**Background**

Flooring contractors level fresh concrete by hand, walking in it with straightedges and floats. An equipment maker that sells and hires machines to such contractors wants a battery-driven, wheeled robot that drives through the wet concrete, strikes it off to a laser plane and closes the surface by vibration. An operator beside the pour watches it and can take over by radio.

**Goals**

- Strike and finish a strip 1.0 m wide in one pass.
- Hold the struck surface within 3 mm of the laser plane, and correct its level by at least 25 mm up and down while driving.
- Push 500 N of surplus concrete, spread over the width or heaped at one end.
- Drive at 0.5 m/s.
- Work for five hours on one charge, at 48 V and a mean draw of 384 W.
- Raise the finishing tools 200 mm clear of the surface.
- Stop within 150 mm of detecting a person ahead.

**Constraints**

- 200 robots a year.
- At most 1,900 mm long, 1,250 mm wide and 1,850 mm high with the tools down, and 150 kg.
- The wheels run on reinforcement or base 100 mm below the finished surface. Any one wheel may stand 50 mm higher than the others.
- Take grip as 0.5 and rolling resistance as 0.1 of the load on the wheels.
- The site's rotating laser sweeps 1.3 m above the finished surface. Position comes from satellites with radio corrections.
- Wet, abrasive cement slurry reaches everything low down. The robot is hosed clean after each shift.
- A crane lifts it between floors in slings.
- An emergency stop must take the drive off all motion, and the robot must hold still without power.

The designer's answer:

**What the concrete asks of the wheels**

The blade meets 500 N and I allow 100 N for the finishing plate. My mass estimate is 172 kg, or 1,687 N. With 50 N of it resting on the slab, the wheels carry 1,637 N and rolling takes 164 N. The pull needed is 764 N, and grip allows 819 N.

That margin exists only if every wheel drives. The rear axle carries about 1,355 N under drag, so rear drive alone would slip at 678 N. At 150 kg even four driven wheels would give 711 N against 742 N. Mass and pull work against each other here, and I favour pull.

**Four driven wheels on uneven steel**

Each rear wheel has a 400 W servo on an 80:1 right-angle reducer: 1.27 x 80 x 0.85 = 86 N m. The motors lie along a 260 mm wide chassis. Each front wheel has a 200 W geared hub motor rated at 50 N m. By their ratings alone they could pull (2 x 85 + 2 x 50) / 0.185 = 1,459 N, so grip is the limit. At 155°/s the 185 mm radius gives 0.50 m/s.

A rigid chassis would tip from one diagonal to the other and take the tools with it. The front axle therefore rocks 10.7° each way; a 50 mm step across the 630 mm track needs 4.6°. An in-line cylinder on the axle steers, so rocking does not change its length. If one front wheel spins, the other's peak 540 N acts 113 mm outside its kingpin. On the 90 mm lever that is 680 N, against 1,500 N rated.

The weight on a rear wheel puts about 1.3 kN on its outer 6205 bearing, small for that size. The wheel hub's flange shields the shaft seal.

**Carrying the head behind**

The tools hang on a 574 mm arm with an equal link 237 mm above it, so the head stays upright as it rises. At its lowest the lift cylinder acts 159 mm from the arm's pivot. A 36 kg head and the arm then need about 1.4 kN, against 3 kN rated. Fully drawn in, the cylinder raises the head about 270 mm above its working level. Fully out, it lets the head down 89 mm, so that off the slab the plate stops 11 mm short of an even base. With a front wheel on a 50 mm step it would touch, so the controller must stop it higher. The controller draws the blade fully up before it lifts the head.

The cylinder follows its load cell to leave 50 N on the slab. Its pin sits in a slot with 20 mm of travel, so a high spot can push the head up about 60 mm before the cylinder reacts.

The 18 kg battery stands over the front axle as counterweight. Moved to the middle pedestal, it would take 177 x 0.29 / 0.47 = 109 N off the front wheels.

**Letting the tools ignore the chassis**

One rear wheel on a 50 mm step leans the chassis 4.6°. A blade fixed to it would be 79 mm out over its length. So the head rolls freely by 5° on a 35 mm pin, and the blade has its own levelling.

The blade hangs on two parallelograms with 88 mm links, each moved by a cylinder. They give 47 mm up and 53 mm down, separately on each side. One slide floats sideways so that cross tilt cannot bind the links. With 500 N at one end and the links at their steepest, 42°, the nearer cylinder carries about 580 N of its 800 N.

The laser receivers stand on masts fixed to the blade's beam, so play in the links stays inside the control loop. Their windows span 1,146 to 1,454 mm above the surface, clear of the satellite antennas. The masts stand 64 mm behind the blade's edge. A 3° pitch can put the edge 64 x 0.052 + 1,300 x 0.0014 = 5.1 mm out, so a tilt sensor on the head must correct for it.

**Closing the surface**

The plate is a folded aluminium tray with its nose turned up 20°, so that it rides onto the concrete. Two eccentrics of 0.36 kg at 7.4 mm give 0.53 kN at 3,000 rpm. Four soft rubber mounts isolate the tray; eight harder ones hold its pitch. Whether this closes the surface has to be tried on fresh concrete.

**When one end snags**

With the rear drives limited to 150 N m together and the front motors at their rated torque, the whole pull is 1,351 N, though the tyres should slip at 819 N. Caught 535 mm out, at a mast's foot, 1,351 N gives 723 N m. The roll pin's section modulus is 4,209 mm³, so it sees 172 MPa, under the roughly 210 MPa of 304 stainless. The near side of the blade's suspension takes 1,351 x 920 / 770 = 1,614 N, 253 mm outside the leg, which bends the aluminium crossbeam with 1,614 x 253 / 5,926 = 69 MPa. With the twist from a load 219 mm lower, it sees about 91 MPa beside its weld, where about 110 remains. That takes its 4 mm wall; a 3 mm wall would have nothing to spare.

**Metal for 200 a year**

This volume suits laser-cut and folded sheet, sawn tube and turned or milled pieces, without casting tools. Chassis, body frame and arm are S235, welded and coated. Most of the head is aluminium, because its mass hangs behind the wheels. Blade and trailing strip are stainless. Bores that must line up are finished after welding. Only the lid needs a mould; it is vacuum-formed ASA.

Motors, reducers, electric cylinders, battery, wheels, receivers and safety devices are bought.

**Slurry, leads and stopping**

Panels lie on gaskets, and a welded bulkhead separates the electrics from the open rear bay. Leads from the head plug into sealed sockets there, coded so that voltages cannot be swapped. Four leads pass the deck in split glands. Hub-motor leads cross over the kingpins and hang in free bows.

Stop button, radar, front safety edge and radio stop each open a two-channel relay. It drops the main contactor and the drives' torque, and the brakes close. Reverse works only while the operator holds a control.

**Building and servicing it**

Drives go in from below, before the belly plate. Each rear shaft, with its bearings, is built on the bench and pushed in from outboard; it leaves the same way. Two dowels and six M8 screws place the body. Arm, yoke, head, blade and plate follow, then masts, panels and lid. The blade unscrews for replacement.

**Check against the brief**

- Width: met, 1,000 mm at both blade and plate. A 930 mm blade would make passes overlap by 70 mm.
- Surface within 3 mm: to be tested.
- Level correction: met, 53 mm down and 47 mm up on an even base. With one front wheel on a 50 mm step the head pitches 3° on the plate's rear edge, which lifts the blade about 26 mm and leaves 27 mm down. With hangers 25 mm shorter, only about 2 mm would remain.
- 500 N: to be tested when spread, missed at one end. Grip leaves 55 N. The head's web plate, tub, bulkhead and rear skin need a proof load. An end heap turns the robot with 500 x 0.5 = 250 N m; one side's whole grip holds 409 x 0.315 = 129 N m, and side grip under the front axle's 282 N adds at most 0.5 x 282 x 0.47 = 66 N m. May it take several passes?
- 0.5 m/s: met by the drives.
- Five hours: to be tested. 48 V x 40 Ah / 384 W is exactly five hours, without reserve. An aged pack will fall short, so it needs more capacity, which adds mass. Full pull at full speed takes 382 W at the wheels alone, so work must average slower.
- Raising: met, about 270 mm on an even base. A front wheel on a 50 mm step tips the tools back by 43 mm, and the 2° of roll left to the head takes 17 mm at one end, which leaves 270 - 43 - 17 = 210 mm. A lift of 250 mm would leave 190 mm. The blade has to be drawn up first: fully down, it would clear only about 180 mm there.
- Stopping: to be tested. A 0.1 s delay uses 50 mm and braking at 3 m/s² another 42 mm.
- Size: met, 1,728 x 1,194 mm, and 1,617 mm high with the blade fully up.
- Mass: missed, about 172 kg. Would you prefer 150 kg that pushes only 469 N of concrete?
- One wheel 50 mm high: met for rocking; met for roll only as drawn, 4.6° of 5°, which leaves 0.7 mm at the head lugs' toes, so these must be trimmed after welding; met for level correction and raising as above; not shown for the front safety edge and belly, as below.
- Base 100 mm down: not shown, the gaps are too small. With a rear wheel on a 50 mm step the nose dips, and a corner of the front safety edge comes down by about 31 mm. The edge sits 136 mm up, so about 5 mm remain above the finished plane; 15 mm lower, it would reach about 10 mm below it. At this height the bracket's back needs a notch, through which the rocking pin goes in. The belly clears the finished plane by 3.5 mm on an even base. With a front wheel on a 50 mm step, its rear screws sink by 59 x 25 / 470 = 3.1 mm, which leaves about 0.4 mm. Tyre squash and build tolerance can use up both gaps, so the edge and the belly must sit higher.
- Laser at 1.3 m: met, inside the receivers' windows.
- Satellite position and radio control: fitted, with two antennas and radio corrections; accuracy and range are to be tested.
- Emergency stop: to be tested. The contactor cuts travel, cylinders and vibrator. Brakes hold the wheels and cylinders, but the vibrator has none and runs down.
- Hosing and crane lift: to be tested. The slings pull across the axes of the lifting points, where plain eye bolts lose most of their rating. So these swivel, and each is rated for 0.5 t at any angle. If two carry the whole robot with slings 60° from upright, each takes 1,687 / 2 / 0.5 = 1,687 N, or 172 kg. The 2 mm skin lies clamped under them, so a proof lift must show that they stay tight.

Three weak spots remain open. The plate's pitch follows the chassis: a rear wheel on a 50 mm step tilts it 3°, or 17 mm over its length, so it needs a pitch joint of its own. While the head floats on its slot, for under a second, pull falls about 74 N short, which calls for a faster lift cylinder. The belly's screw heads clear the finished plane by 3.5 mm at best, so surplus concrete will drag on them until they are flatter or higher.

The model that follows still misses two needs, the mass and the heap at one end. If several passes won't do, weight, track and turning grip have to be worked out anew. Your answers on both hold up its release, and so do the proof lift, the safety edge, the belly and the battery.

design.py (build123d, millimetres) builds the pieces and their assembly, and ends with product, the parts list, where each made piece names the folder of its shop programs. Its other words: bodies: what moves as one, the first standing still; joins: how the copies of a body hold; joints: a tree, each at 0 in the pose drawn; stops: copies that meet at the end of a range; loops: pins that close a linkage; couples: gears, screws, belts and cables; rolls: how it runs on the floor; cables: drawn only; order: each copy with the way it comes from, and how far; show: about six seconds of the product at work; along: threaded on before the wire is fixed; yearly: how many are made in a year; spec: the ratings, loads, sizes and flows of such a product; drives: what moves each axis; tools: tool points with their payload; unit: two parts of one bought reducer or screw. Part 1 of 6:

FILE: design.py
"""Concrete floor levelling robot with the 1.0 m head. x is forward, z is up from the tyre bottoms, -y is the robot's right."""

import functools
import math

from build123d import *


SIDES = (-1, 1)  # right, left
CONCRETE_Z = 100  # the finished surface
TUBE_R, TUBE_WALL = 3, 3  # corners and wall of the heavier tubes
PLAY, RUN = 0.4, 0.04  # end play in welded and coated forks; what a pin is under its bore
CLINCH = {4: (5.4, 7.9, 2), 6: (8.7, 11, 4), 8: (10.5, 12.7, 5.5)}  # self-clinching nuts by thread: hole, body, height
RIVET_NUT = {4: (6, 10.5), 6: (9, 15)}  # rivet nuts by thread: hole, length
FOAM_T, FOAM_GAP = 3, 2  # foam seals, and the gap that they are squeezed to
GASKET_T, GASKET_GAP = 1.5, 1.2  # the same for flat rubber
STANDOFF_D = 4.2  # hole of a self-clinching standoff M3
CLEAR = {3: 3.4, 4: 4.5, 5: 5.5, 6: 6.6, 8: 9, 10: 11, 12: 13}
PITCH = {3: 0.5, 4: 0.7, 5: 0.8, 6: 1, 8: 1.25, 10: 1.5, 12: 1.75}

# Wheels and hubs. Heights in a hub run outward from HUB_Y.
WHEEL_R, TYRE_W, LUGS, TREAD = 185, 140, 30, 7
BEAD_R, RIM_W, SPIGOT_D, DISC_T = 76, 100, 60, 4
REAR_X, WHEELBASE, TRACK, HUB_Y = -225, 470, 630, 238
FRONT_X, TYRE_AT = REAR_X + WHEELBASE, TRACK / 2 - HUB_Y
HOUSING_D, HOUSING_L, HOUSING_FLANGE_D, HOUSING_FLANGE_T = 66, 68, 110, 10
PILOT_D, PILOT_L, THROAT_D = 50, 7, 42
HOUSING_BOLTS = [(u, v) for u in (-42, 42) for v in (-22, 22)]
JOURNAL_D, BEARING_D, BEARING_W = 25, 52, 15
INNER_RING_D, BEARING_AT = 33.6, (4, 39)  # 6205
BEARING_END = BEARING_AT[1] + BEARING_W
SHAFT_GROOVE, BORE_GROOVE = (23.9, 1.3), (55, 2.15)  # DIN 471 25 and DIN 472 52: diameter, width
SEAL_D, SEAL_W, SEAL_AT, DRIVE_D = 32, 7, 60, 22
NOSE_D, STUB_END = 28, 0.5
FLANGE_D, FLANGE_AT, FLANGE_T, BOSS_D = 118, 72, 10, 44
BOSS_AT, BOSS_L, WHEEL_BOLT_R, HUB_CAP_T = 70, 37, 50, 5
SHAFT_END, DISC_AT = BOSS_AT + BOSS_L - 1, FLANGE_AT + FLANGE_T
WHEEL_BOLTS = [(WHEEL_BOLT_R * math.cos(a), WHEEL_BOLT_R * math.sin(a)) for a in (k * math.tau / 5 for k in range(5))]  # 5 x 100

# Rear travel drives: 400 W servo with the 60 flange, on an 80:1 right-angle reducer
DRIVE_Y, RATIO, MOTOR_AT = 72, 80, 115
MOTOR_L, MOTOR_SQ, MOTOR_SPIGOT = 155, 60, 50
MOTOR_PCD, MOTOR_SHAFT, MOTOR_FLANGE_T = 70, 14, 8
REDUCER_H, REDUCER_W, REDUCER_TAP, OUTPUT_D = 82, 90, 15, 40
REDUCER_SPIGOT, AXLE_END = (50, 4), DRIVE_Y - REDUCER_W / 2 - HUB_Y
MOTOR_PLUG_X, MOTOR_PLUG_OUT, MOTOR_PLUG_V = 230, 57, 11
REDUCER_BOLTS = [(u, v) for u in (-37, 37) for v in (-27, 27)]
HUB_KEY, AXLE_KEY = (NOSE_D, 8, 7, 4, 32, 88), (DRIVE_D, 6, 6, 3.5, 56, DRIVE_Y - HUB_Y)  # DIN 6885 A: shaft, width, height, sunk, length, middle
MOTOR_BOLTS = [(v * MOTOR_PCD / 8**0.5, w * MOTOR_PCD / 8**0.5) for v in SIDES for w in SIDES]

# Front travel drives: 200 W planetary hub gearmotor of the 110 size, between knuckle and wheel hub
HUB_MOTOR_D, HUB_MOTOR_L, HUB_MOTOR_TAP = 110, 68, 12
CARRIER_D, CARRIER_AT, CARRIER_L = 60, 38, 20  # its output, in its own wheel bearing
HUB_PLUG_D, HUB_PLUG_R, HUB_PLUG_AT, HUB_PLUG_END = 16, 72, 9, -12  # its angled plug points inboard, over the kingpin

# Chassis
CHASSIS_T, CHASSIS_Y, CHASSIS_Z, CHASSIS_TOP = 3, 130, 110, 230
CHASSIS_REAR, BOX_FRONT, NOSE_X, NOSE_Y = -300, 125, 390, 120
LIP, BELLY_T, BELLY_SCREW_IN, BELLY_SCREW_Y = 26, 2, 16, (-90, 0, 90)
BELLY_RAIL, BELLY_RAIL_SCREWS = (16, 8), 5
NOSE_DRAINS = [(x, s * 105) for x in (155, 245) for s in SIDES]
NOSE_RIB_Y, NOSE_RIB_T, NOSE_RIB_W = 84, 6, 27
WALL_AT, AXLE_PILOT_D, AXLE_PLATE_T = CHASSIS_Y - HUB_Y, 60, CHASSIS_Y - CHASSIS_T - DRIVE_Y - REDUCER_W / 2
CONDUIT_X, CONDUIT_D, CONDUIT_WALL = -73, 50, 2
PEDESTAL_X, PEDESTAL_Y, PEDESTAL_BOLT_Y, PEDESTAL_T = (-125, -10, 280), 120, 106, 4
PEDESTAL_BACK, PEDESTAL_TOE, DOWEL_D, DOWEL_L = -26, 14, 8, 10
BUMPER_X, BUMPER_Y, BUMPER_Z, BUMPER_T = 610, 138, 133, 5
BAR_T, BAR_W, BAR_RETURN, BAR_R = 12, 22, 70, 20
EDGE_W, EDGE_H, BUMPER_RIB_Y, BUMPER_H = 12, 16, 87, 50
BUMPER_BOLTS = [(y, 167) for y in (-75, -30, 30, 75)]
GLAND_X, HUB_LEAD_Y = 398, 130  # four leads and their plugs pass the deck before the battery
STEER_LEAD_AT, EDGE_LEAD_AT, HUB_LEADS_AT = (GLAND_X, -40), (GLAND_X, 20), [(GLAND_X, s * HUB_LEAD_Y) for s in SIDES]
GLAND_D, GLAND_STEM, DECK_GLANDS = 20, 10, {"Steering gland": 7, "Edge gland": 6, "Hub gland": 8}  # M20 x 1.5, and the lead that each seals on

# Rocking front axle and steering
BEAM_SQ, KINGPIN_Y, PIVOT_D, PIVOT_BOSS_D = 40, 202, 16, 25
KNUCKLE_GAP, KNUCKLE_T, KNUCKLE_R = 104, 6, 8
BUSH_WALL, BUSH_FLANGE, BUSH_L, BUSH_PLAY = 1, 1, {16: 8, 10: 6}, 0.12
PIVOT_BOSS_L = KNUCKLE_GAP - 2 * (BUSH_FLANGE + PLAY)
LEVER_X, LEVER_IN, SHOULDER_L = 90, 38, 16
STEER_LUG_Y, STEER_LUG_T, STEER_Z = -158, 8, WHEEL_R - BEAM_SQ / 2 + SHOULDER_L / 2
LEVER_Y, LEVER_Z = KINGPIN_Y - LEVER_IN, WHEEL_R - KNUCKLE_GAP / 2
TIE_T = SHOULDER_L - 2 * BUSH_FLANGE - 1
TIE_RING, TIE_WASHER = (18, 1.5), (22, 10.1, 0.5)  # an O-ring round each bush's flange, and the washer that the upper one presses on
TIE_GAP = (SHOULDER_L - TIE_WASHER[2] - TIE_T) / 2
V_RING, NIPPLE_AT, NIPPLE_STUD = (4, 4.7), 33, 4  # V-ring VA-25: height, width of its body; grease purges the bushes and lifts its lip
AXLE_CAP_T, AXLE_VENT_D, AXLE_VENT_Y = 2, 6, 60
GROMMET_D, CHASSIS_GROMMETS = 30, [(CONDUIT_X, 0), (FRONT_X + LEVER_X, STEER_LEAD_AT[1])]

# Body
BODY_REAR, BODY_FRONT, BODY_Y, BODY_R = -190, 455, 210, 35
SKIN_T, SKIN_Z, SKIN_TOP = 2, 440, 789
DECK_Z, DECK_T, SILL_T, SILL_IN = 313, 3, 3, 30
SKIN_Y = BODY_Y - SKIN_T
FLOOR_Z, FRAME_Z, FRAME_Y, FRAME_TOP = DECK_Z + DECK_T, SKIN_Z + SILL_T, SKIN_Y - GASKET_GAP, 790
TUB_LOW, TUB_HIGH = (-165, 420, 153), (-186, 451, 206)  # rear, front, half width; a front tyre at full lock and full rock clears it by 7
TUB_R, TUB_T, TUB_SEAM, TUB_TOP = 28, 2, 383, SKIN_Z - 0.8
SEAM_X, SEAM_GAP, OPENING_Y = (-121, 398), 1, 125
RADAR_Z, RADAR_FLANGE, RADAR_T = 388, (105, 72), 6
RADAR_WINDOW, RADAR_DEEP, RADAR_PLUG = (76, 48), 18, -32
RADAR_SCREWS = [(u * 46, v * 28) for u in SIDES for v in SIDES]
OPENING_TOP, NOTCH_Z = 715, 402
POST_W, POST_D, FRAME_WALL = 40, 20, 2
CROSS_Z, SPINE_L = 758, 50
BAY_REAR, BAY_FRONT, BAY_Y = SEAM_X[0] + POST_W / 2, SEAM_X[1] - POST_W / 2, FRAME_Y - POST_D
PANEL_X, PANEL_SCREW_IN, PANEL_SCREW_Z, SKIN_SCREW_Z = sum(SEAM_X) / 2, 9, (454, 603, 759), (500, 711)
SKIN_SCREWS = [(x + way * PANEL_SCREW_IN, z) for x, way in zip(SEAM_X, SIDES) for z in SKIN_SCREW_Z]
PANEL_SCREWS = [(x, z) for x in (SEAM_X[0] + PANEL_SCREW_IN, SEAM_X[1] - PANEL_SCREW_IN) for z in PANEL_SCREW_Z] + [(PANEL_X, z) for z in PANEL_SCREW_Z[::2]]
EYE_Y, EYE_RING_AT, EYE_BOSS_D = 158, 27, 26
EYE_BORE, SHACKLE_D, SHACKLE_PIN_D, SHACKLE_JAW, SHACKLE_L, SHACKLE_BOW = 30, 10, 12, 17, 42, 26  # the length runs from the pin's middle to the inside of the bow
EYE_BOSS_L, EYE_SPIGOT_D = 47, 22
CROSS_X = (BODY_REAR + SKIN_T + EYE_BOSS_L + POST_D / 2, BODY_FRONT - SKIN_T - EYE_BOSS_L - POST_D / 2)
WALL_T, GLAND_PLATE_T, GLAND_Y, GLAND_Z = 2, 4, 70, (520, 555, 590, 625, 660)
SOCKET_D, SOCKET_SHELLS = 16, {"Power socket": 19, "Wall socket": 15, "Phase socket": 17, "Hall socket": 11, "Coax socket": 14}  # no plug fits another kind
SOCKET_ROWS = (("Power socket", "Wall socket", "Power socket", "Wall socket", "Coax socket"),
               ("Power socket", "Phase socket", "Hall socket", "Wall socket", "Coax socket"))  # right and left, from below
VENT_Z, VENT_W, VENT_H, VENT_D = 546, 120, 128, 26
VENT_T, VENT_LIP, LOUVRE, LOUVRE_PITCH = 1.5, 16, (96, 14, 6), 26
VENT_SCREWS = [(u, v) for u in (-69, 69) for v in (-54, 54)]
FAN_SQ, FAN_T, FAN_PITCH = 80, 25, 71.5  # 80 mm fan
FILTER_SQ, FILTER_T = 86, 10
FAN_SCREWS = [(u * FAN_PITCH / 2, v * FAN_PITCH / 2) for u in SIDES for v in SIDES]
LID_Z, LID_TOP, LID_T, LID_LAP = 775, 820, 2.9, 5.3  # a formed lid needs 2 of play round the skin that it laps
LID_BEVEL, LID_DRAFT, LID_SCREW_Z, LID_SCREW_X = 26, 3, 782, 212
LID_SCREWS = [(PANEL_X + s * LID_SCREW_X, LID_SCREW_Z) for s in SIDES]
ANTENNA_X, ANTENNA_D, ANTENNA_POST_D, ANTENNA_POST_L = (-140, 405), 180, 32, 95
POST_PLATE, POST_PLATE_T = (-18, 34, 120), 4  # behind and before its post, half width
STUD_D, COAX_OFF = 15.875, 55  # stud: 5/8-11 UNC
LAMP_X, LAMP_Y, BUTTON_D, ISOLATOR_D = 395, 148, 22, 32
WHIP_D, WHIP_Y, WHIP_Z = 10, 70, 728
STOP_AT, ISOLATOR_AT, START_AT, CHARGE_AT = (-55, 635), (55, 635), (82, 520), (-80, 520)  # y, z on the front face
BUTTON_PLATE, BUTTON_PLATE_T, CHARGE_SQ = (174, 64), 1.5, 44

# Battery and electrics
BATTERY, BATTERY_X, TRAY_T = (190, 240, 270), PEDESTAL_X[2], 2
PAD_T, STRAP_W, STRAP_FOOT = 6, 50, 136
BATTERY_Z, STRAP_PAD, STRAP_GAP = FLOOR_Z + TRAY_T + PAD_T, (25, 200, 6), 4
PLATE_X, PLATE_Y, PLATE_T, SHELF_X = (-46, 176), 140, 6, (-92, 184)
SHELF_Z, SHELF_T, SHELF_SLOT = 690, 2, (40, 15, 236, 60)
SHELF_SCREWS = [(x, s * (FRAME_Y - POST_D / 2)) for x in (-50, PANEL_X) for s in SIDES]
EAR, EAR_T, SOCKET_H = 12, 3, 14
DRIVE_FACE, SHELF_FACE = FLOOR_Z + PLATE_T, SHELF_Z + SHELF_T
UNITS = {  # length, width, height, sockets along and across, places
    "Servo drive": (110, 70, 38, (5, 1), [(105, -100, DRIVE_FACE), (105, 100, DRIVE_FACE)]),
    "Vibrator drive": (70, 50, 30, (3, 1), [(125, -30, DRIVE_FACE)]),
    "Main fuse": (70, 30, 28, (3, 1), [(125, 30, DRIVE_FACE)]),
    "Power bus": (96, 44, 30, (6, 2), [(15, 0, DRIVE_FACE)]),
    "Contactor": (50, 44, 58, (3, 1), [(-5, 60, DRIVE_FACE)]),
    "Converter": (55, 60, 32, (3, 1), [(-3, -60, DRIVE_FACE)]),
    "Computer": (130, 100, 42, (5, 1), [(-5, -115, SHELF_FACE)]),
    "Satellite receiver": (70, 55, 26, (3, 1), [(130, -135, SHELF_FACE)]),
    "Radio": (70, 50, 26, (4, 1), [(130, -65, SHELF_FACE)]),
    "Safety relay": (74, 48, 40, (4, 3), [(130, 130, SHELF_FACE)]),
    "Charge fuse": (70, 30, 28, (2, 1), [(130, 72, SHELF_FACE)]),
}
BOARD, BOARD_AT, BOARD_T = (130, 90), (-5, 120), 1.6
BOARD_LIFT, BOARD_PLUG_H = 10, 7
BOARD_HOLES = [(u * (BOARD[0] / 2 - 5), v * (BOARD[1] / 2 - 5)) for u in SIDES for v in SIDES]
BOARD_PLUGS = {f"J{k + 1 + 5 * row}": (-44 + 22 * k, (-33, 33)[row]) for row in (0, 1) for k in range(5)}

# Lift linkage. The arm's sizes run from its front pivot.
ARM_X, ARM_Z, ARM_L, RAIL_H = -212, 435, 574, 35
RAIL_W, RAIL_Y, RAIL_EYE_L, LUG_T = 20, 100, 30, 10
ARM_SHIM = (22, 16.1, 1.5)  # DIN 988, picked at assembly to take up the weldments' error
LUG_Y = RAIL_Y - RAIL_W / 2 - ARM_SHIM[2] - BUSH_FLANGE - PLAY  # outer face of the lugs
LINK_RISE, LINK_D, ROD_END_L = 237, 18, 50
LINK_STUD_L, LINK_PIN_D = 22, 12
FORK_GAP, FORK_T = 30, 5
EYE_W, FORK_W = FORK_GAP - 2 * PLAY, FORK_GAP + 2 * FORK_T
LIFT_TOP, LIFT_LUG = (27, 199), (-358, 35)
LIFT_FLOAT, FLOAT_SLOT = 20, LINK_PIN_D + 0.2  # the cylinder's pin lies in a slot, so that the head can rise 60 off it
ARM_PLATE_X, ARM_CROSS_X, STOP_SCREW_X = (-190, -69), (LIFT_LUG[0], -465), (45, 72)
CLAMP_X, CLAMP_Y, ARM_PLATE_LIP = -160, 80, 17
STOP_SPACER = (8, 5.3, 20)  # keeps the stop screws from crushing the rail
RAIL_TIE_X, BEAM_TIE_Y, LEAD_D = (-620, -500), 290, 7
FRONT_TIE_X = -277  # on the right rail

# Head. Its sizes run from the arm's rear pivot.
HEAD_X = ARM_X - ARM_L
CROSSBEAM_AT, CROSSBEAM_SQ, CROSSBEAM_Y, CROSSBEAM_WALL = (-22, -66), 40, 412, 4
BEAM_CAP_T, BRACKET_Y = 3, 385
LEG_Y, LEG_REAR, LEG_Z = 132, -58, (-96, 35, 185, LINK_RISE + 19)  # at full roll the legs pass outside the lift stops
LEG_TOP_W, WEB_Z, WEB_T = 38, (42, 114), 4
WEB_X, WEB_PLATE_X, ROLL_Z = -4, -35, sum(WEB_Z) / 2
ROLL, ROLL_D, ROLL_BOSS_D, ROLL_BOSS_X = 5, 35, 48, (-46, 20)  # the head rolls on a pin in its web, so that the plate lies on the struck surface
ROLL_BORE, ROLL_BUSH_L, ROLL_FLANGE_D, ROLL_FLANGE_T = 39, 16, 47, 2  # wrapped flanged bush, ISO 3547
YOKE_X, YOKE_SQ, ROLL_FILLET = 52, 50, 1.5
ROLL_CAP_D, ROLL_CAP_T = 52, 5
HOOK, SWING_L, SWING_ANGLE, SWING_R = (76, 165), 88, 4, 11
SWING_PIN_D, SWING_AT, SWING_SPAN = 10, (-28, -205), 73
SWING_DX, SWING_DZ = SWING_L * math.cos(math.radians(SWING_ANGLE)), -SWING_L * math.sin(math.radians(SWING_ANGLE))
HANGER_AT, ROD_PIN_X, SWIVEL_X, SWIVEL_D = (SWING_AT[0] + SWING_DX, SWING_AT[1] + SWING_DZ), 26, 26, 16
SWIVEL_HEAD_D, SWIVEL_W, SWIVEL_LUG_L, FLOAT = 36, 26, 32, (-2, 8)
SWIVEL_BORE, SWIVEL_BUSH_L, SWIVEL_FLANGE_D, SWIVEL_FLANGE_T = 13, 10, 16, 1.5  # sintered flanged bush, ISO 2795
SWIVEL_RING, SWIVEL_GAP = (SWIVEL_FLANGE_D, 2), 1.65  # an O-ring round each flange, and the gap that squeezes it
SHANK_RING, SHANK_STEP = (20, 2.5), 1.8  # the same between the swivel's head and its slide
SWIVEL_BOSS_D, SWIVEL_POCKET, SLIDE_SLOT, SLIDE_FLANGE = 50, 11, (38, 24, 5.5), (56, 36, 3)
SWIVEL_BOSS_Y, SLIDE_PLAY = (-BRACKET_Y, BRACKET_Y + sum(FLOAT) / 2), 0.3  # the acetal slides grow by 0.1 at 45 K over shop temperature
EAR_X, EAR_PLATE_T, EAR_BOLTS, EAR_BLOCK = -76, 8, [(-63, -130), (-63, -149)], (25, 40)
EAR_BOLT_D, EAR_BLOCK_W = 8, FORK_GAP - 0.1
MOUNT_D, MOUNT_L, MOUNT_Y, MOUNT_RIM = 30, 20, 32, 17
MOUNT_Z, MOUNT_PLATE_W = (-243, -173), 2 * (MOUNT_Y + MOUNT_RIM)
TILT_SENSOR, SENSOR_SCREW_Y, SENSOR_TAP = (70, 34, 22, (1, 1)), 26, 12

# Scraper, masts and vibrating plate, in the robot's frame
SCRAPER_X, SCRAPER_Z, SCRAPER_W, SCRAPER_H = -654, 150, 40, 90
SCRAPER_WALL, SCRAPER_Y, WING_X, BLADE_T = 4, 505, -597, 2
BLADE_SCREWS = [(y, z) for y in (-470, -150, 150, 470) for z in (-22, 22)]
MAST_X, MAST_Y, MAST_D, MAST_TOP = -689, 543, 40, 1235
HOLDER_W, HOLDER_T, HOLDER_Z, FOOT_T = 80, 5, (126, 377), 14
FOOT_SUNK, SADDLE_T = 9, 25
HOLDER_BACK, CLAMP_GAP, KNOB_X = MAST_Y - SCRAPER_Y - FORK_T, 3, 33
CAP_W, CAP_T, MAST_PLAY = 20, 8, 0.6
RECEIVER_D, RECEIVER_Z, RECEIVER_PLUG_Z = 106, (1196, 1246, 1554, 1570), 1218
PAN_X, PAN_W, PAN_T, PAN_LIPS = (-1095, -772), 1000, 3, (48, 67)
PAN_NOSE_L, PAN_NOSE_ANGLE = 35, 20  # the sole turns up at the front, so that it rides onto the concrete
STRIP_T, STRIP_H, STRIP_FOOT = 1, 46, (10, 12)
STRIP_SCREWS = [((k - 2.5) * 184, 27) for k in range(6)]
RIB_Y, RIB_T, RIB_H = 128, 4, 70
SKID, SKID_Z, SKID_CAP_T = (50, 40), 145, 12
BUFFER_D, BUFFER_L, BUFFER_OFF = 40, 40, 8
SKID_L, PAN_MID, PAN_L = PAN_X[1] - PAN_X[0] - 2 * (PAN_T + BUFFER_L + SKID_CAP_T), sum(PAN_X) / 2, PAN_X[1] - PAN_X[0]
VIBRATOR_X, VIBRATOR_Z, VIBRATOR_H = -940, 197, 52
VIBRATOR_FOOT_T, VIBRATOR_PAD = 10, (222, 8)
VIBRATOR_BOLTS = [(u, v) for u in (-47, 47) for v in (-25, 25)]

E_CLIPS = {16: (12, 23, 1.3), 12: (9, 18.5, 1.1), 10: (8, 16, 1)}  # DIN 6799 by pin: groove, outside, thickness
PINS = {"Kingpin": (PIVOT_D, KNUCKLE_GAP + 2 * KNUCKLE_T), "Link pin": (LINK_PIN_D, FORK_W), "Float pin": (LINK_PIN_D, FORK_W),
        "Swing pin": (SWING_PIN_D, FORK_W)}
PIN_HEAD_T, PIN_NOSE, CHAMFER = 3, 3, 0.5
KNURL_L, KNURL_OVER, KNURLED = 4.5, 0.06, ("Kingpin", "Link pin", "Swing pin")  # a knurled neck locks the pin in its fork, so that only the bush wears

piece = functools.cache


# Sketch planes and sketches
def level(z=0):
    """Seen from above: x, y; faces up."""
    return Plane.XY.offset(z)


def side(y=0):
    """Seen from the right: x, z; faces -y."""
    return Plane.XZ.offset(-y)


def across(x=0):
    """Seen from the front: y, z; faces +x."""
    return Plane.YZ.offset(x)


def blend(before, corner, after, radius):
    """Start, middle and end of the arc that rounds a corner."""
    a, b = (before - corner).normalized(), (after - corner).normalized()
    half = math.radians(a.get_angle(b)) / 2
    run = radius / math.tan(half)
    return corner + a * run, corner + (a + b).normalized() * (radius / math.sin(half) - radius), corner + b * run


def outline(plane, corners):
    """A closed outline through corners (u, v) or (u, v, radius)."""
    points = [Vector(c[0], c[1]) for c in corners]
    turns = [blend(points[k - 1], p, points[(k + 1) % len(points)], c[2]) if c[2:] and c[2] else (p,) for k, (p, c) in enumerate(zip(points, corners))]
    with BuildSketch(plane) as sketch:
        with BuildLine():
            for last, turn in zip(turns[-1:] + turns, turns):
                if (turn[0] - last[-1]).length > 1e-6:
                    Line(last[-1], turn[0])
                if len(turn) == 3:
                    ThreePointArc(*turn)
        make_face()
    return sketch.sketch


def mirrored(half):
    """An outline's corners from those of its half at u > 0."""
    return [*half, *((-c[0], *c[1:]) for c in reversed(half))]


def folded(plane, path, t, radius):
    """The section of a bent sheet: one face follows the path, the metal lies to its left. A corner may bring its own radius."""
    points = [Vector(p[:2]) for p in path]
    normals = [Vector(0, 0, 1).cross(b - a).normalized() for a, b in zip(points, points[1:])]
    near, far = [], []
    for corner, p, m, n in zip(path, points, normals[:1] + normals, normals + normals[-1:]):
        q, turn, r = p + (m + n) * (t / (1 + m.dot(n))), m.cross(n).Z, corner[2] if corner[2:] else radius
        near.append((p.X, p.Y, turn and r + t * (turn > 0)))
        far.append((q.X, q.Y, turn and r + t * (turn < 0)))
    return outline(plane, near + far[::-1])


def circles(plane, d, centres=((0, 0),)):
    with BuildSketch(plane) as sketch:
        with Locations(*centres):
            Circle(d / 2)
    return sketch.sketch


def rectangles(plane, w, h, r=0, centres=((0, 0),)):
    """Rectangles with corners of radius r; slots, if r is half the height."""
    with BuildSketch(plane) as sketch:
        with Locations(*centres):
            SlotOverall(w, h) if r == h / 2 else RectangleRounded(w, h, r) if r else Rectangle(w, h)
    return sketch.sketch


def hexagons(plane, flats, centres=((0, 0),)):
    with BuildSketch(plane) as sketch:
        with Locations(*centres):
            RegularPolygon(flats / 2, 6, major_radius=False)
    return sketch.sketch


def box_tube(plane, w, h, wall):
    with BuildSketch(plane) as sketch:
        RectangleRounded(w, h, max(TUBE_R, wall + 1))
        RectangleRounded(w - 2 * wall, h - 2 * wall, max(TUBE_R - wall, 1), mode=Mode.SUBTRACT)
    return sketch.sketch


def ring(plane, outer, inner):
    with BuildSketch(plane) as sketch:
        Circle(outer / 2)
        Circle(inner / 2, mode=Mode.SUBTRACT)
    return sketch.sketch


# Features
def cut(sketch, depth, both=False):
    extrude(sketch, depth, both=both, mode=Mode.SUBTRACT)


def spin(profile, mode=Mode.ADD):
    """Revolves corners (radius, z) about z."""
    revolve(outline(side(), profile), Axis.Z, mode=mode)


def lead_in(part, d, where=lambda mouth: True):
    """Chamfers the mouths of the bores of one diameter."""
    chamfer([e for e in part.edges().filter_by(GeomType.CIRCLE) if e.is_closed and abs(2 * e.radius - d) < 1e-6 and where(e.arc_center)], CHAMFER)


def blind_hole(plane, d, depth, centres=((0, 0),)):
    """A tapped hole that goes in along the plane's normal: the thread, then 3 pitches of core hole and the drill's point."""
    pitch = PITCH[d]
    core, floor = (d - pitch) / 2, depth + 3 * pitch
    for u, v in centres:
        at = Plane(plane.from_local_coords((u, v)), plane.x_dir, plane.z_dir)
        shape = outline(Plane(at.origin, at.x_dir, -at.y_dir), [(0, 0), (d / 2, 0), (d / 2, depth), (core, depth), (core, floor), (0, floor + 0.6 * core)])
        revolve(shape, Axis(at.origin, at.z_dir), mode=Mode.SUBTRACT)


# Chassis
@piece
def make_chassis():
    """A channel for the drives; its top runs on over the front axle and folds down to carry the front bracket."""
    t, under = CHASSIS_T, CHASSIS_TOP - CHASSIS_T
    with BuildPart() as part:
        extrude(folded(across(CHASSIS_REAR), [(CHASSIS_Y, CHASSIS_Z), (CHASSIS_Y, CHASSIS_TOP), (-CHASSIS_Y, CHASSIS_TOP), (-CHASSIS_Y, CHASSIS_Z)], t, t),
                BOX_FRONT - CHASSIS_REAR)
        extrude(folded(side(), [(NOSE_X, BUMPER_Z), (NOSE_X, CHASSIS_TOP), (BOX_FRONT, CHASSIS_TOP)], t, t), NOSE_Y, both=True)
        cut(circles(side(), AXLE_PILOT_D, [(REAR_X, WHEEL_R)]), CHASSIS_Y, both=True)
        cut(circles(side(), CLEAR[8], [(REAR_X + u, WHEEL_R + v) for u, v in REDUCER_BOLTS]), CHASSIS_Y, both=True)
        cut(rectangles(level(CHASSIS_TOP), NOSE_RIB_W + t + 1, NOSE_RIB_T + PLAY, 0,
                       [(NOSE_X - (NOSE_RIB_W + t) / 2, s * (NOSE_RIB_Y + NOSE_RIB_T / 2)) for s in SIDES]), -3 * t)  # for the nose ribs
        cut(circles(level(under), GROMMET_D, CHASSIS_GROMMETS), t)
        cut(circles(level(under), 8, NOSE_DRAINS), t)
        cut(circles(across(NOSE_X), 26, [(0, WHEEL_R)]), -t)  # the rocking pin goes in through here
        cut(circles(across(NOSE_X), CLEAR[6], BUMPER_BOLTS), -t)
    return part.part


@piece
def make_chassis_end():
    """Closes the channel; the belly plate screws to its lip."""
    t, half, high = CHASSIS_T, CHASSIS_Y - CHASSIS_T, CHASSIS_TOP - CHASSIS_T - CHASSIS_Z
    with BuildPart() as part:
        extrude(folded(side(), [(0, high), (0, 0), (LIP, 0)], t, t), half, both=True)
        for s in SIDES:
            cut(outline(across(), [(s * half, high), (s * (half - 4), high), (s * half, high - 4)]), t)
        cut(circles(level(), CLINCH[6][0], [(BELLY_SCREW_IN, y) for y in BELLY_SCREW_Y]), t)
    return part.part


@piece
def make_nose_rib():
    """Drops through the chassis' nose, and leads a tread on the front bar back into the pedestal"""
    x, w, t = NOSE_X - CHASSIS_T, NOSE_RIB_W, PEDESTAL_T
    back, toe, low, high = PEDESTAL_X[2] + PEDESTAL_BACK + t, PEDESTAL_X[2] + PEDESTAL_TOE + 1, CHASSIS_TOP + t, DECK_Z - t - PLAY
    with BuildPart() as part:
        extrude(outline(level(), [(x, BUMPER_Z + 2), (x, CHASSIS_TOP + 15, 10), (toe, high), (back + t, high), (back, high - t), (back, low + t), (back + t, low),
                                  (toe, low), (toe, CHASSIS_TOP), (x - w, CHASSIS_TOP), (x - w, BUMPER_BOLTS[0][1], 30), (x - w / 2, BUMPER_Z + 2)]), NOSE_RIB_T)
    return part.part


@piece
def make_axle_plate():
    """Doubles the side wall at a rear axle, and leads the wheel's moment into the chassis end. Drawn from the axle"""
    rear, low, high = CHASSIS_REAR + CHASSIS_T - REAR_X, CHASSIS_Z + BELLY_RAIL[1] + 6 - WHEEL_R, CHASSIS_TOP - 2 * CHASSIS_T - WHEEL_R
    with BuildPart() as part:
        extrude(outline(level(), [(rear, low), (58, low, 15), (58, high, 6), (rear, high)]), AXLE_PLATE_T)
        cut(circles(level(), AXLE_PILOT_D), AXLE_PLATE_T)
        cut(circles(level(), CLEAR[8], REDUCER_BOLTS), AXLE_PLATE_T)
    return part.part


BELLY_X, BELLY_L, BELLY_RAIL_Y = (BOX_FRONT + CHASSIS_REAR) / 2, BOX_FRONT - CHASSIS_REAR, CHASSIS_Y - CHASSIS_T - BELLY_RAIL[0] / 2
BELLY_RAIL_L = BELLY_L - 2 * LIP
BELLY_NUTS = [(x, y) for x in (CHASSIS_REAR + BELLY_SCREW_IN, BOX_FRONT - BELLY_SCREW_IN) for y in BELLY_SCREW_Y]
BELLY_TAPS = [(k - (BELLY_RAIL_SCREWS - 1) / 2) * 80 for k in range(BELLY_RAIL_SCREWS)]
BELLY_SCREWS = BELLY_NUTS + [(BELLY_X + u, s * BELLY_RAIL_Y) for s in SIDES for u in BELLY_TAPS]


@piece
def make_belly_rail():
    """Stiffens the lower edge of a side wall, and takes the belly plate's screws"""
    with BuildPart() as part:
        extrude(rectangles(across(), *BELLY_RAIL), BELLY_RAIL_L / 2, both=True)
        cut(circles(level(), 6, [(u, 0) for u in BELLY_TAPS]), BELLY_RAIL[1], both=True)
    return part.part


@piece
def make_belly_plate():
    with BuildPart() as part:
        extrude(rectangles(level(), BELLY_L, 2 * CHASSIS_Y, 4, [(BELLY_X, 0)]), BELLY_T)
        cut(circles(level(), CLEAR[6], BELLY_SCREWS), BELLY_T)
    return part.part


@piece
def make_belly_gasket():
    with BuildPart() as part:
        extrude(rectangles(level(), BELLY_L, 2 * CHASSIS_Y, 4, [(BELLY_X, 0)]), GASKET_T)
        cut(rectangles(level(), BELLY_RAIL_L, 2 * BELLY_RAIL_Y - BELLY_RAIL[0], 4, [(BELLY_X, 0)]), GASKET_T)
        cut(circles(level(), CLEAR[6], BELLY_SCREWS), GASKET_T)
    return part.part


@piece
def make_pedestal():
    high, back, toe = DECK_Z - CHASSIS_TOP, PEDESTAL_BACK, PEDESTAL_TOE
    with BuildPart() as part:
        extrude(folded(side(), [(toe, high), (back, high), (back, 0), (toe, 0)], PEDESTAL_T, PEDESTAL_T), PEDESTAL_Y, both=True)
        cut(circles(level(high), CLINCH[8][0], [(0, s * PEDESTAL_BOLT_Y) for s in SIDES]), -PEDESTAL_T)
        cut(circles(level(high), DOWEL_D), -PEDESTAL_T)
    return part.part


@piece
def make_conduit():
    with BuildPart() as part:
        extrude(ring(level(), CONDUIT_D, CONDUIT_D - 2 * CONDUIT_WALL), DECK_Z - CHASSIS_TOP - FOAM_GAP)
    return part.part


@piece
def make_axle_hanger():
    high, half, nose = CHASSIS_TOP - CHASSIS_T - WHEEL_R, 60, 22
    with BuildPart() as part:
        extrude(outline(level(), mirrored([(half, high), (half, high - 10), (nose - 4, -nose, 16)])), KNUCKLE_T)
        cut(circles(level(), PIVOT_D), KNUCKLE_T)
        lead_in(part, PIVOT_D)
    return part.part


@piece
def make_front_bracket():
    """Two struts, two diagonals and a tie, folded up at the chassis."""
    t, root, reach = BUMPER_T, 95, BUMPER_X - NOSE_X - 8
    with BuildPart() as part:
        extrude(folded(side(), [(0, BUMPER_H), (0, 0), (30, 0)], t, t), root, both=True)
        extrude(outline(level(), [(30, -root), (60, -root), (reach, -root - 20, 6), (reach, root + 20, 6), (60, root), (30, root)]), t)
        for s in SIDES:
            cut(outline(level(), [(50, s * 62, 8), (reach - 36, s * 84, 8), (reach - 36, s * 12, 8)]), t)
        cut(outline(level(), [(40, -42, 8), (reach - 70, 0, 8), (40, 42, 8)]), t)
        cut(circles(across(), CLEAR[6], [(y, z - BUMPER_Z) for y, z in BUMPER_BOLTS]), t)
        cut(circles(across(), 26, [(0, WHEEL_R - BUMPER_Z)]), t)  # a notch for the rocking pin
    return part.part


@piece
def make_front_rib():
    """Stands on a strut of the front bracket and slopes down to the bar."""
    t, reach = BUMPER_T, BUMPER_X - BAR_W - NOSE_X
    with BuildPart() as part:
        extrude(outline(level(), [(2 * t + 1, t), (reach, t), (reach, t + BAR_T - 2), (t, BUMPER_H), (t, 2 * t + 1)]), t)
    return part.part


@piece
def make_front_bar():
    inner = BUMPER_Y - BAR_W
    with BuildPart() as part:
        extrude(outline(level(), [(0, -BUMPER_Y, BAR_R), (0, BUMPER_Y, BAR_R), (-BAR_RETURN, BUMPER_Y, 8), (-BAR_RETURN, inner, 8), (-BAR_W, inner, 6),
                                  (-BAR_W, -inner, 6), (-BAR_RETURN, -inner, 8), (-BAR_RETURN, -BUMPER_Y, 8)]), BAR_T)
    return part.part


@piece
def make_safety_edge():
    """A pressure-sensitive rubber strip round the front bar; solid here, without its hollow and contacts"""
    rear = 8 - BAR_RETURN
    with BuildPart() as part:
        extrude(folded(level(), [(rear, BUMPER_Y), (0, BUMPER_Y), (0, -BUMPER_Y), (rear, -BUMPER_Y)], EDGE_W, BAR_R), EDGE_H / 2, both=True)
    return part.part


# Hubs
AXLE_HOUSING_END, AXLE_FLANGE_AT = WALL_AT - CHASSIS_T - AXLE_PLATE_T + CHAMFER, WALL_AT + HOUSING_FLANGE_T
AXLE_HOUSING_OUTSIDE = [(AXLE_PILOT_D / 2 - 0.7, AXLE_HOUSING_END), (AXLE_PILOT_D / 2 - 0.2, AXLE_HOUSING_END + CHAMFER), (AXLE_PILOT_D / 2 - 0.2, WALL_AT),
                        (HOUSING_FLANGE_D / 2 - CHAMFER, WALL_AT), (HOUSING_FLANGE_D / 2, WALL_AT + CHAMFER), (HOUSING_FLANGE_D / 2, AXLE_FLANGE_AT - CHAMFER),
                        (HOUSING_FLANGE_D / 2 - CHAMFER, AXLE_FLANGE_AT), (HOUSING_D / 2, AXLE_FLANGE_AT), (HOUSING_D / 2, HOUSING_L - 1), (HOUSING_D / 2 - 1, HOUSING_L)]
AXLE_HOUSING_INSIDE = [(BEARING_D / 2 + CHAMFER, HOUSING_L), (BEARING_D / 2, HOUSING_L - 1), (BEARING_D / 2, BEARING_AT[0]), (THROAT_D / 2, BEARING_AT[0]),
                       (THROAT_D / 2, -2), (REDUCER_SPIGOT[0] / 2, -6), (REDUCER_SPIGOT[0] / 2, AXLE_HOUSING_END + CHAMFER),
                       (REDUCER_SPIGOT[0] / 2 + CHAMFER, AXLE_HOUSING_END)]


@piece
def make_axle_housing():
    """The hub housing of a rear wheel, in one piece up to the chassis.

    Both bearings and the seal sit in one H7 bore. The outer rings stand still under the load, so they slide in with the shaft, and the circlip holds them.
    The reducer's spigot sits in its bore, so that the shaft runs in line with the hollow output"""
    with BuildPart() as part:
        spin(AXLE_HOUSING_OUTSIDE + AXLE_HOUSING_INSIDE)
        cut(circles(level(BEARING_END), BORE_GROOVE[0]), BORE_GROOVE[1])
        cut(circles(level(WALL_AT), CLEAR[8], REDUCER_BOLTS), HOUSING_FLANGE_T)
    return part.part


SPACER = (BEARING_D - 0.2, 46, BEARING_AT[1] - BEARING_AT[0] - BEARING_W)
INNER_SPACER = (31, JOURNAL_D + 0.3, SPACER[2])


@piece
def make_bearing_spacer():
    with BuildPart() as part:
        extrude(ring(level(), *SPACER[:2]), SPACER[2])
    return part.part


@piece
def make_inner_spacer():
    """Holds the inner rings apart between the shaft's collar and its circlip"""
    with BuildPart() as part:
        extrude(ring(level(), *INNER_SPACER[:2]), INNER_SPACER[2])
    return part.part


JOURNAL_R, DRIVE_R, NOSE_R = JOURNAL_D / 2 + 0.004, DRIVE_D / 2 - 0.01, (NOSE_D - RUN) / 2  # k6, g6 and f7
SHAFT_NOSE = [(SEAL_D / 2, BOSS_AT - CHAMFER), (SEAL_D / 2 - CHAMFER, BOSS_AT), (NOSE_R, BOSS_AT), (NOSE_R, SHAFT_END - CHAMFER), (NOSE_R - CHAMFER, SHAFT_END)]
SHAFT_SEATS = [(JOURNAL_R - CHAMFER, STUB_END), (JOURNAL_R, STUB_END + CHAMFER), (JOURNAL_R, BEARING_END), (SEAL_D / 2 - CHAMFER, BEARING_END),
               (SEAL_D / 2, BEARING_END + 1.5)]
AXLE_TAIL = [(DRIVE_R - 1, AXLE_END), (DRIVE_R, AXLE_END + 1), (DRIVE_R, AXLE_END + REDUCER_W + 4), (JOURNAL_R - CHAMFER, AXLE_END + REDUCER_W + 8)]
SHAFT_TAP, SHAFT_RELIEF, NOSE_RELIEF = 18, (24.4, 2), (27.4, 1.3)


def key_outline(key, at=0):
    """On the floor of its keyway."""
    shaft, wide, high, sunk, length, middle = key
    return rectangles(Plane((shaft / 2 - sunk, 0, at), (0, 0, 1), (1, 0, 0)), length, wide, wide / 2)


def keyway_top(key):
    """How far the keyway of a hub reaches from the axis."""
    shaft, wide, high, sunk, length, middle = key
    return shaft / 2 + high - sunk + 0.3


def keyway(plane, key):
    return rectangles(plane, keyway_top(key), key[1], 0, [(keyway_top(key) / 2, 0)])


@piece
def make_axle_shaft():
    """The seal's land is hardened. It and the seats of bearings and hub are ground, with a relief at each shoulder."""
    profile = AXLE_TAIL + SHAFT_SEATS + SHAFT_NOSE
    with BuildPart() as part:
        spin([(0, profile[0][1]), *profile, (0, SHAFT_END)])
        cut(ring(level(BEARING_AT[0]), SEAL_D, SHAFT_GROOVE[0]), -SHAFT_GROOVE[1])
        cut(ring(level(BEARING_END), SEAL_D, SHAFT_RELIEF[0]), -SHAFT_RELIEF[1])
        cut(ring(level(BOSS_AT), SEAL_D, NOSE_RELIEF[0]), NOSE_RELIEF[1])
        blind_hole(Plane((0, 0, SHAFT_END), z_dir=(0, 0, -1)), 8, SHAFT_TAP)
        for key in (HUB_KEY, AXLE_KEY):
            cut(key_outline(key, key[-1]), key[2])
    return part.part


HUB_OUTSIDE = [(BOSS_D / 2, BOSS_AT), (BOSS_D / 2, FLANGE_AT), (FLANGE_D / 2 - CHAMFER, FLANGE_AT), (FLANGE_D / 2, FLANGE_AT + CHAMFER),
               (FLANGE_D / 2, DISC_AT - CHAMFER),
               (FLANGE_D / 2 - CHAMFER, DISC_AT), (SPIGOT_D / 2, DISC_AT), (SPIGOT_D / 2, BOSS_AT + BOSS_L - 1), (SPIGOT_D / 2 - 1, BOSS_AT + BOSS_L)]


@piece
def make_wheel_hub():
    """The flange also shields the seal from slurry."""
    with BuildPart() as part:
        spin([(NOSE_D / 2, BOSS_AT + CHAMFER), (NOSE_D / 2 + CHAMFER, BOSS_AT), *HUB_OUTSIDE, (NOSE_D / 2, BOSS_AT + BOSS_L)])
        cut(keyway(level(BOSS_AT), HUB_KEY), BOSS_L)
        cut(circles(level(FLANGE_AT), 10, WHEEL_BOLTS), FLANGE_T)
    return part.part


HUB_CAP = [(BOSS_D / 2 - 3, 0), (BOSS_D / 2 - 3, HUB_CAP_T - 2), (BOSS_D / 2 - 5, HUB_CAP_T)]


@piece
def make_hub_cap():
    with BuildPart() as part:
        spin([(CLEAR[8] / 2, 0), *HUB_CAP, (CLEAR[8] / 2, HUB_CAP_T)])
    return part.part


# Front axle
AXLE_BEAM_Y = KINGPIN_Y + 18


@piece
def make_axle_beam():
    with BuildPart() as part:
        extrude(box_tube(side(), BEAM_SQ, BEAM_SQ, TUBE_WALL), AXLE_BEAM_Y, both=True)
        cut(circles(across(), PIVOT_BOSS_D), BEAM_SQ, both=True)
        cut(circles(level(), PIVOT_BOSS_D, [(0, s * KINGPIN_Y) for s in SIDES]), BEAM_SQ, both=True)
        cut(circles(level(BEAM_SQ / 2), AXLE_VENT_D, [(0, AXLE_VENT_Y)]), -TUBE_WALL)  # vent, plugged after coating
    return part.part


@piece
def make_axle_cap():
    """Keeps the slurry out of the axle beam"""
    with BuildPart() as part:
        extrude(rectangles(level(), BEAM_SQ - 3, BEAM_SQ - 3, 3), AXLE_CAP_T)
    return part.part

@piece
def make_pivot_boss():
    with BuildPart() as part:
        extrude(ring(level(), PIVOT_BOSS_D - 0.2, PIVOT_D + 2 * BUSH_WALL), PIVOT_BOSS_L / 2, both=True)
        chamfer(part.edges().filter_by(GeomType.CIRCLE), CHAMFER)
        cut(circles(across(), 6, [(0, NIPPLE_AT)]), PIVOT_BOSS_D)
    return part.part


def knuckle(way):
    """A fork round the kingpin boss; its lower leg runs out that way into the lever for the tie rod."""
    t, out, half, wide = KNUCKLE_T, HUB_Y - KINGPIN_Y, KNUCKLE_GAP / 2 + KNUCKLE_T, HOUSING_FLANGE_D / 2
    toe = out - t - KNUCKLE_R - 4
    short, lever = [(wide, toe), (wide, toe - 14, 4), (14, -20, 16)], [(wide, toe), (wide, toe - 14), (LEVER_X + 16, -LEVER_IN + 6, 10),
            (LEVER_X + 4, -LEVER_IN - 20, 10), (30, -20, 20)]
    with BuildPart() as part:
        extrude(folded(across(), [(toe, -half), (out, -half), (out, half), (toe, half)], t, KNUCKLE_R), wide, both=True)
        extrude(outline(level(half), mirrored(short)), -t)
        extrude(outline(level(-half), [(way * u, *rest) for u, *rest in (lever + mirrored(short)[len(short):])[::way]]), t)
        cut(circles(level(), PIVOT_D), half, both=True)
        cut(circles(level(-half), 8, [(way * LEVER_X, -LEVER_IN)]), t)
        lead_in(part, PIVOT_D, lambda mouth: abs(mouth.Z) > half - 1)
        cut(circles(side(out), PILOT_D), t)
        cut(circles(side(out), CLEAR[6], HOUSING_BOLTS), t)
    return part.part


@piece
def make_right_knuckle():
    return knuckle(1)


@piece
def make_left_knuckle():
    return knuckle(-1)


@piece
def make_steering_lever():
    """Welded into the left knuckle, level with the axle, so that the cylinder stays above the concrete. Drawn from the kingpin."""
    back, wide, tip = HUB_Y - KINGPIN_Y - KNUCKLE_T, HOUSING_FLANGE_D / 2, 13
    with BuildPart() as part:
        extrude(outline(level(), [(PILOT_D / 2 + 3, back), (PILOT_D / 2 + 3, back - 12, 6), (LEVER_X - 8, -tip, 20), (LEVER_X + tip, -tip, 12), (LEVER_X + tip, tip, 12),
                                  (wide + 14, back + KNUCKLE_T - 1, 6), (wide, back + KNUCKLE_T - 1), (wide, back)]), STEER_LUG_T)
        cut(circles(level(), 8, [(LEVER_X, 0)]), STEER_LUG_T)
    return part.part


@piece
def make_steering_lug():
    root, tip = BEAM_SQ / 2 + 4, 13
    with BuildPart() as part:
        extrude(outline(level(), [(-root, -root, 4), (root, -root, 20), (LEVER_X + tip, -tip, 12), (LEVER_X + tip, tip, 12), (root, root, 20),
                                  (-root, root, 4)]), -STEER_LUG_T)
        cut(circles(level(), 8, [(LEVER_X, 0)]), -STEER_LUG_T)
    return part.part


TIE_W = 22


@piece
def make_tie_rod():
    with BuildPart() as part:
        extrude(rectangles(level(), TIE_W, 2 * LEVER_Y + TIE_W), TIE_T / 2, both=True)
        cut(circles(level(), SWING_PIN_D + 2 * BUSH_WALL, [(0, s * LEVER_Y) for s in SIDES]), TIE_T, both=True)
        lead_in(part, SWING_PIN_D + 2 * BUSH_WALL)
    return part.part


def pin_profile(name):
    """From the nose to the head, which bears on z = 0."""
    d, grip = PINS[name]
    r, nose = (d - RUN) / 2, -grip - E_CLIPS[d][2] - 2 * PLAY - PIN_NOSE
    neck = [(r, -KNURL_L - CHAMFER), ((d + KNURL_OVER) / 2, -KNURL_L), ((d + KNURL_OVER) / 2, 0)] if name in KNURLED else [(r, 0)]
    return [(r - 1, nose), (r, nose + 1), *neck, (d / 2 + 2, 0), (d / 2 + 2, PIN_HEAD_T - CHAMFER), (d / 2 + 2 - CHAMFER, PIN_HEAD_T)]


def pin_groove(name):
    """Diameter, width and upper flank of the clip's groove."""
    d, grip = PINS[name]
    return E_CLIPS[d][0], E_CLIPS[d][2] + 0.05, -grip - 2 * PLAY


def clevis_pin(name):
    profile, (groove, width, at) = pin_profile(name), pin_groove(name)
    with BuildPart() as part:
        spin([(0, profile[0][1]), *profile, (0, PIN_HEAD_T)])
        cut(ring(level(at), 2 * groove, groove), -width)
    return part.part


@piece
def make_kingpin():
    return clevis_pin("Kingpin")


@piece
def make_link_pin():
    return clevis_pin("Link pin")


@piece
def make_swing_pin():
    return clevis_pin("Swing pin")


@piece
def make_float_pin():
    return clevis_pin("Float pin")


# Body frame
def plan(plane, rear, front, half, r):
    return rectangles(plane, front - rear, 2 * half, r, [((front + rear) / 2, 0)])


STRAP_SCREWS = [(u, s * STRAP_FOOT) for s in SIDES for u in (-13, 13)]


@piece
def make_deck():
    rear, front, half = TUB_LOW
    with BuildPart() as part:
        extrude(plan(level(), rear - 1, front + 1, half + 1, TUB_R), DECK_T)
        cut(circles(level(), CLEAR[8], [(x, s * PEDESTAL_BOLT_Y) for x in PEDESTAL_X for s in SIDES]), DECK_T)
        cut(circles(level(), GROMMET_D, [(CONDUIT_X, 0)]), DECK_T)
        cut(circles(level(), GLAND_D + 0.4, [STEER_LEAD_AT, EDGE_LEAD_AT, *HUB_LEADS_AT]), DECK_T)
        cut(circles(level(), DOWEL_D + 0.2, [(PEDESTAL_X[1], 0)]), DECK_T)  # two dowels place the body on the chassis
        cut(rectangles(level(), DOWEL_D + 4, DOWEL_D + 0.2, (DOWEL_D + 0.2) / 2, [(PEDESTAL_X[2], 0)]), DECK_T)
        cut(circles(level(), 6, [(x, s * 110) for x in (BAY_REAR + 20, front - 20) for s in SIDES]), DECK_T)  # drains of the bay
        cut(circles(level(), 8, [(rear + 20, s * 45) for s in SIDES]), DECK_T)  # drains of the rear recess
        cut(circles(level(), CLINCH[6][0], [(BATTERY_X + u, y) for u, y in STRAP_SCREWS]), DECK_T)
    return part.part


def tub_wall(keep):
    """The sloping wall, rounded at its four corners, behind or before the seam."""
    with BuildPart() as form:
        (rear, front, half), (top_rear, top_front, top_half), top = TUB_LOW, TUB_HIGH, TUB_TOP
        extrude(outline(side(), [(rear, FLOOR_Z), (front, FLOOR_Z), (top_front, top), (top_rear, top)]), BODY_Y, both=True)
        extrude(outline(across(), mirrored([(half, FLOOR_Z), (top_half, top)])), BODY_FRONT, both=True, mode=Mode.INTERSECT)
        fillet([e for e in form.edges() if abs(e.tangent_at().Z) > 0.5], TUB_R)
        split(bisect_by=across(TUB_SEAM + (0.25 if keep == Keep.TOP else -0.25)), keep=keep)
    walls = [f for f in form.faces() if -0.9 < f.normal_at().Z < -0.05]
    return Solid.thicken(Shell(walls), -TUB_T)


@piece
def make_tub():
    slope = Vector(TUB_HIGH[0] - TUB_LOW[0], 0, SKIN_Z - FLOOR_Z).normalized()
    rear = Plane((TUB_LOW[0], 0, FLOOR_Z), (0, 1, 0), Vector(0, 1, 0).cross(slope))
    with BuildPart() as part:
        add(tub_wall(Keep.BOTTOM))
        cut(rectangles(rear, 2 * RAIL_Y + RAIL_W + 16, 100, 10, [(0, NOTCH_Z - FLOOR_Z + 50)]), 5, both=True)  # for the arm lugs
    return part.part


NOSE_LEAN = (TUB_HIGH[1] - TUB_LOW[1]) / (TUB_TOP - FLOOR_Z)
NOSE_FACE = Plane((TUB_LOW[1] + (RADAR_Z - FLOOR_Z) * NOSE_LEAN, 0, RADAR_Z), (0, 1, 0), (1, 0, -NOSE_LEAN))


@piece
def make_tub_nose():
    with BuildPart() as part:
        add(tub_wall(Keep.TOP))
        cut(rectangles(NOSE_FACE, *RADAR_WINDOW, 6), -TUB_T)
        cut(circles(NOSE_FACE, CLINCH[4][0], RADAR_SCREWS), -TUB_T)
    return part.part


def front_strip(plane, t):
    """Along the inside of the front skin, from post to post."""
    post, x = SEAM_X[1] + POST_W / 2, BODY_FRONT - SKIN_T
    return folded(plane, [(post, -SKIN_Y), (x, -SKIN_Y), (x, SKIN_Y), (post, SKIN_Y)], t, BODY_R - SKIN_T - t)


@piece
def make_sill():
    """One side's half. Its front edge presses into the front skin's seal."""
    with BuildPart() as part:
        extrude(plan(level(), BODY_REAR + SKIN_T + 0.3, BODY_FRONT - SKIN_T - 0.3, SKIN_Y - 0.3, BODY_R - SKIN_T), SILL_T / 2, both=True)
        cut(plan(level(), BAY_REAR, BODY_FRONT - SILL_IN, FRAME_Y - SILL_IN, 0), SILL_T, both=True)
        cut(plan(level(), BODY_REAR, BAY_REAR + 10, OPENING_Y, 0), SILL_T, both=True)
        cut(front_strip(level(), FOAM_GAP), SILL_T, both=True)
        split(bisect_by=side(), keep=Keep.TOP)
    return part.part


@piece
def make_post():
    """Stands behind a seam of the skin. Its holes are the same on both sides of the seam, so that one post serves four corners."""
    with BuildPart() as part:
        extrude(box_tube(level(), POST_W, POST_D, FRAME_WALL), FRAME_TOP - FRAME_Z)
        cut(circles(side(-POST_D / 2), RIVET_NUT[4][0], [(s * PANEL_SCREW_IN, z - FRAME_Z) for s in SIDES for z in PANEL_SCREW_Z + SKIN_SCREW_Z]), -FRAME_WALL)
    return part.part


@piece
def make_top_rail():
    """Lies about the middle of the side panel; the control tray hangs on its top. One rail serves both sides."""
    mid = FRAME_TOP - POST_W / 2
    with BuildPart() as part:
        extrude(box_tube(across(), POST_D, POST_W, FRAME_WALL), (BAY_FRONT - BAY_REAR) / 2, both=True)
        cut(circles(side(-POST_D / 2), RIVET_NUT[4][0], [(0, PANEL_SCREW_Z[2] - mid), *((s * LID_SCREW_X, LID_SCREW_Z - mid) for s in SIDES)]), -FRAME_WALL)
        cut(circles(level(POST_W / 2), RIVET_NUT[4][0], [(k * (SHELF_SCREWS[0][0] - PANEL_X), 0) for k in (-1, 0, 1)]), -FRAME_WALL)
    return part.part


@piece
def make_bottom_rail():
    with BuildPart() as part:
        extrude(box_tube(across(), POST_D, POST_D, FRAME_WALL), (BAY_FRONT - BAY_REAR) / 2, both=True)
        cut(circles(side(-POST_D / 2), RIVET_NUT[4][0], [(0, PANEL_SCREW_Z[0] - FRAME_Z - POST_D / 2)]), -FRAME_WALL)
    return part.part


@piece
def make_cross_rail():
    with BuildPart() as part:
        extrude(box_tube(side(), POST_D, POST_W, FRAME_WALL), BAY_Y, both=True)
        cut(circles(across(), EYE_SPIGOT_D, [(s * EYE_Y, 0) for s in SIDES]), POST_D, both=True)
        cut(circles(level(-POST_W / 2), 4, [(0, 100)]), FRAME_WALL)  # vent
    return part.part
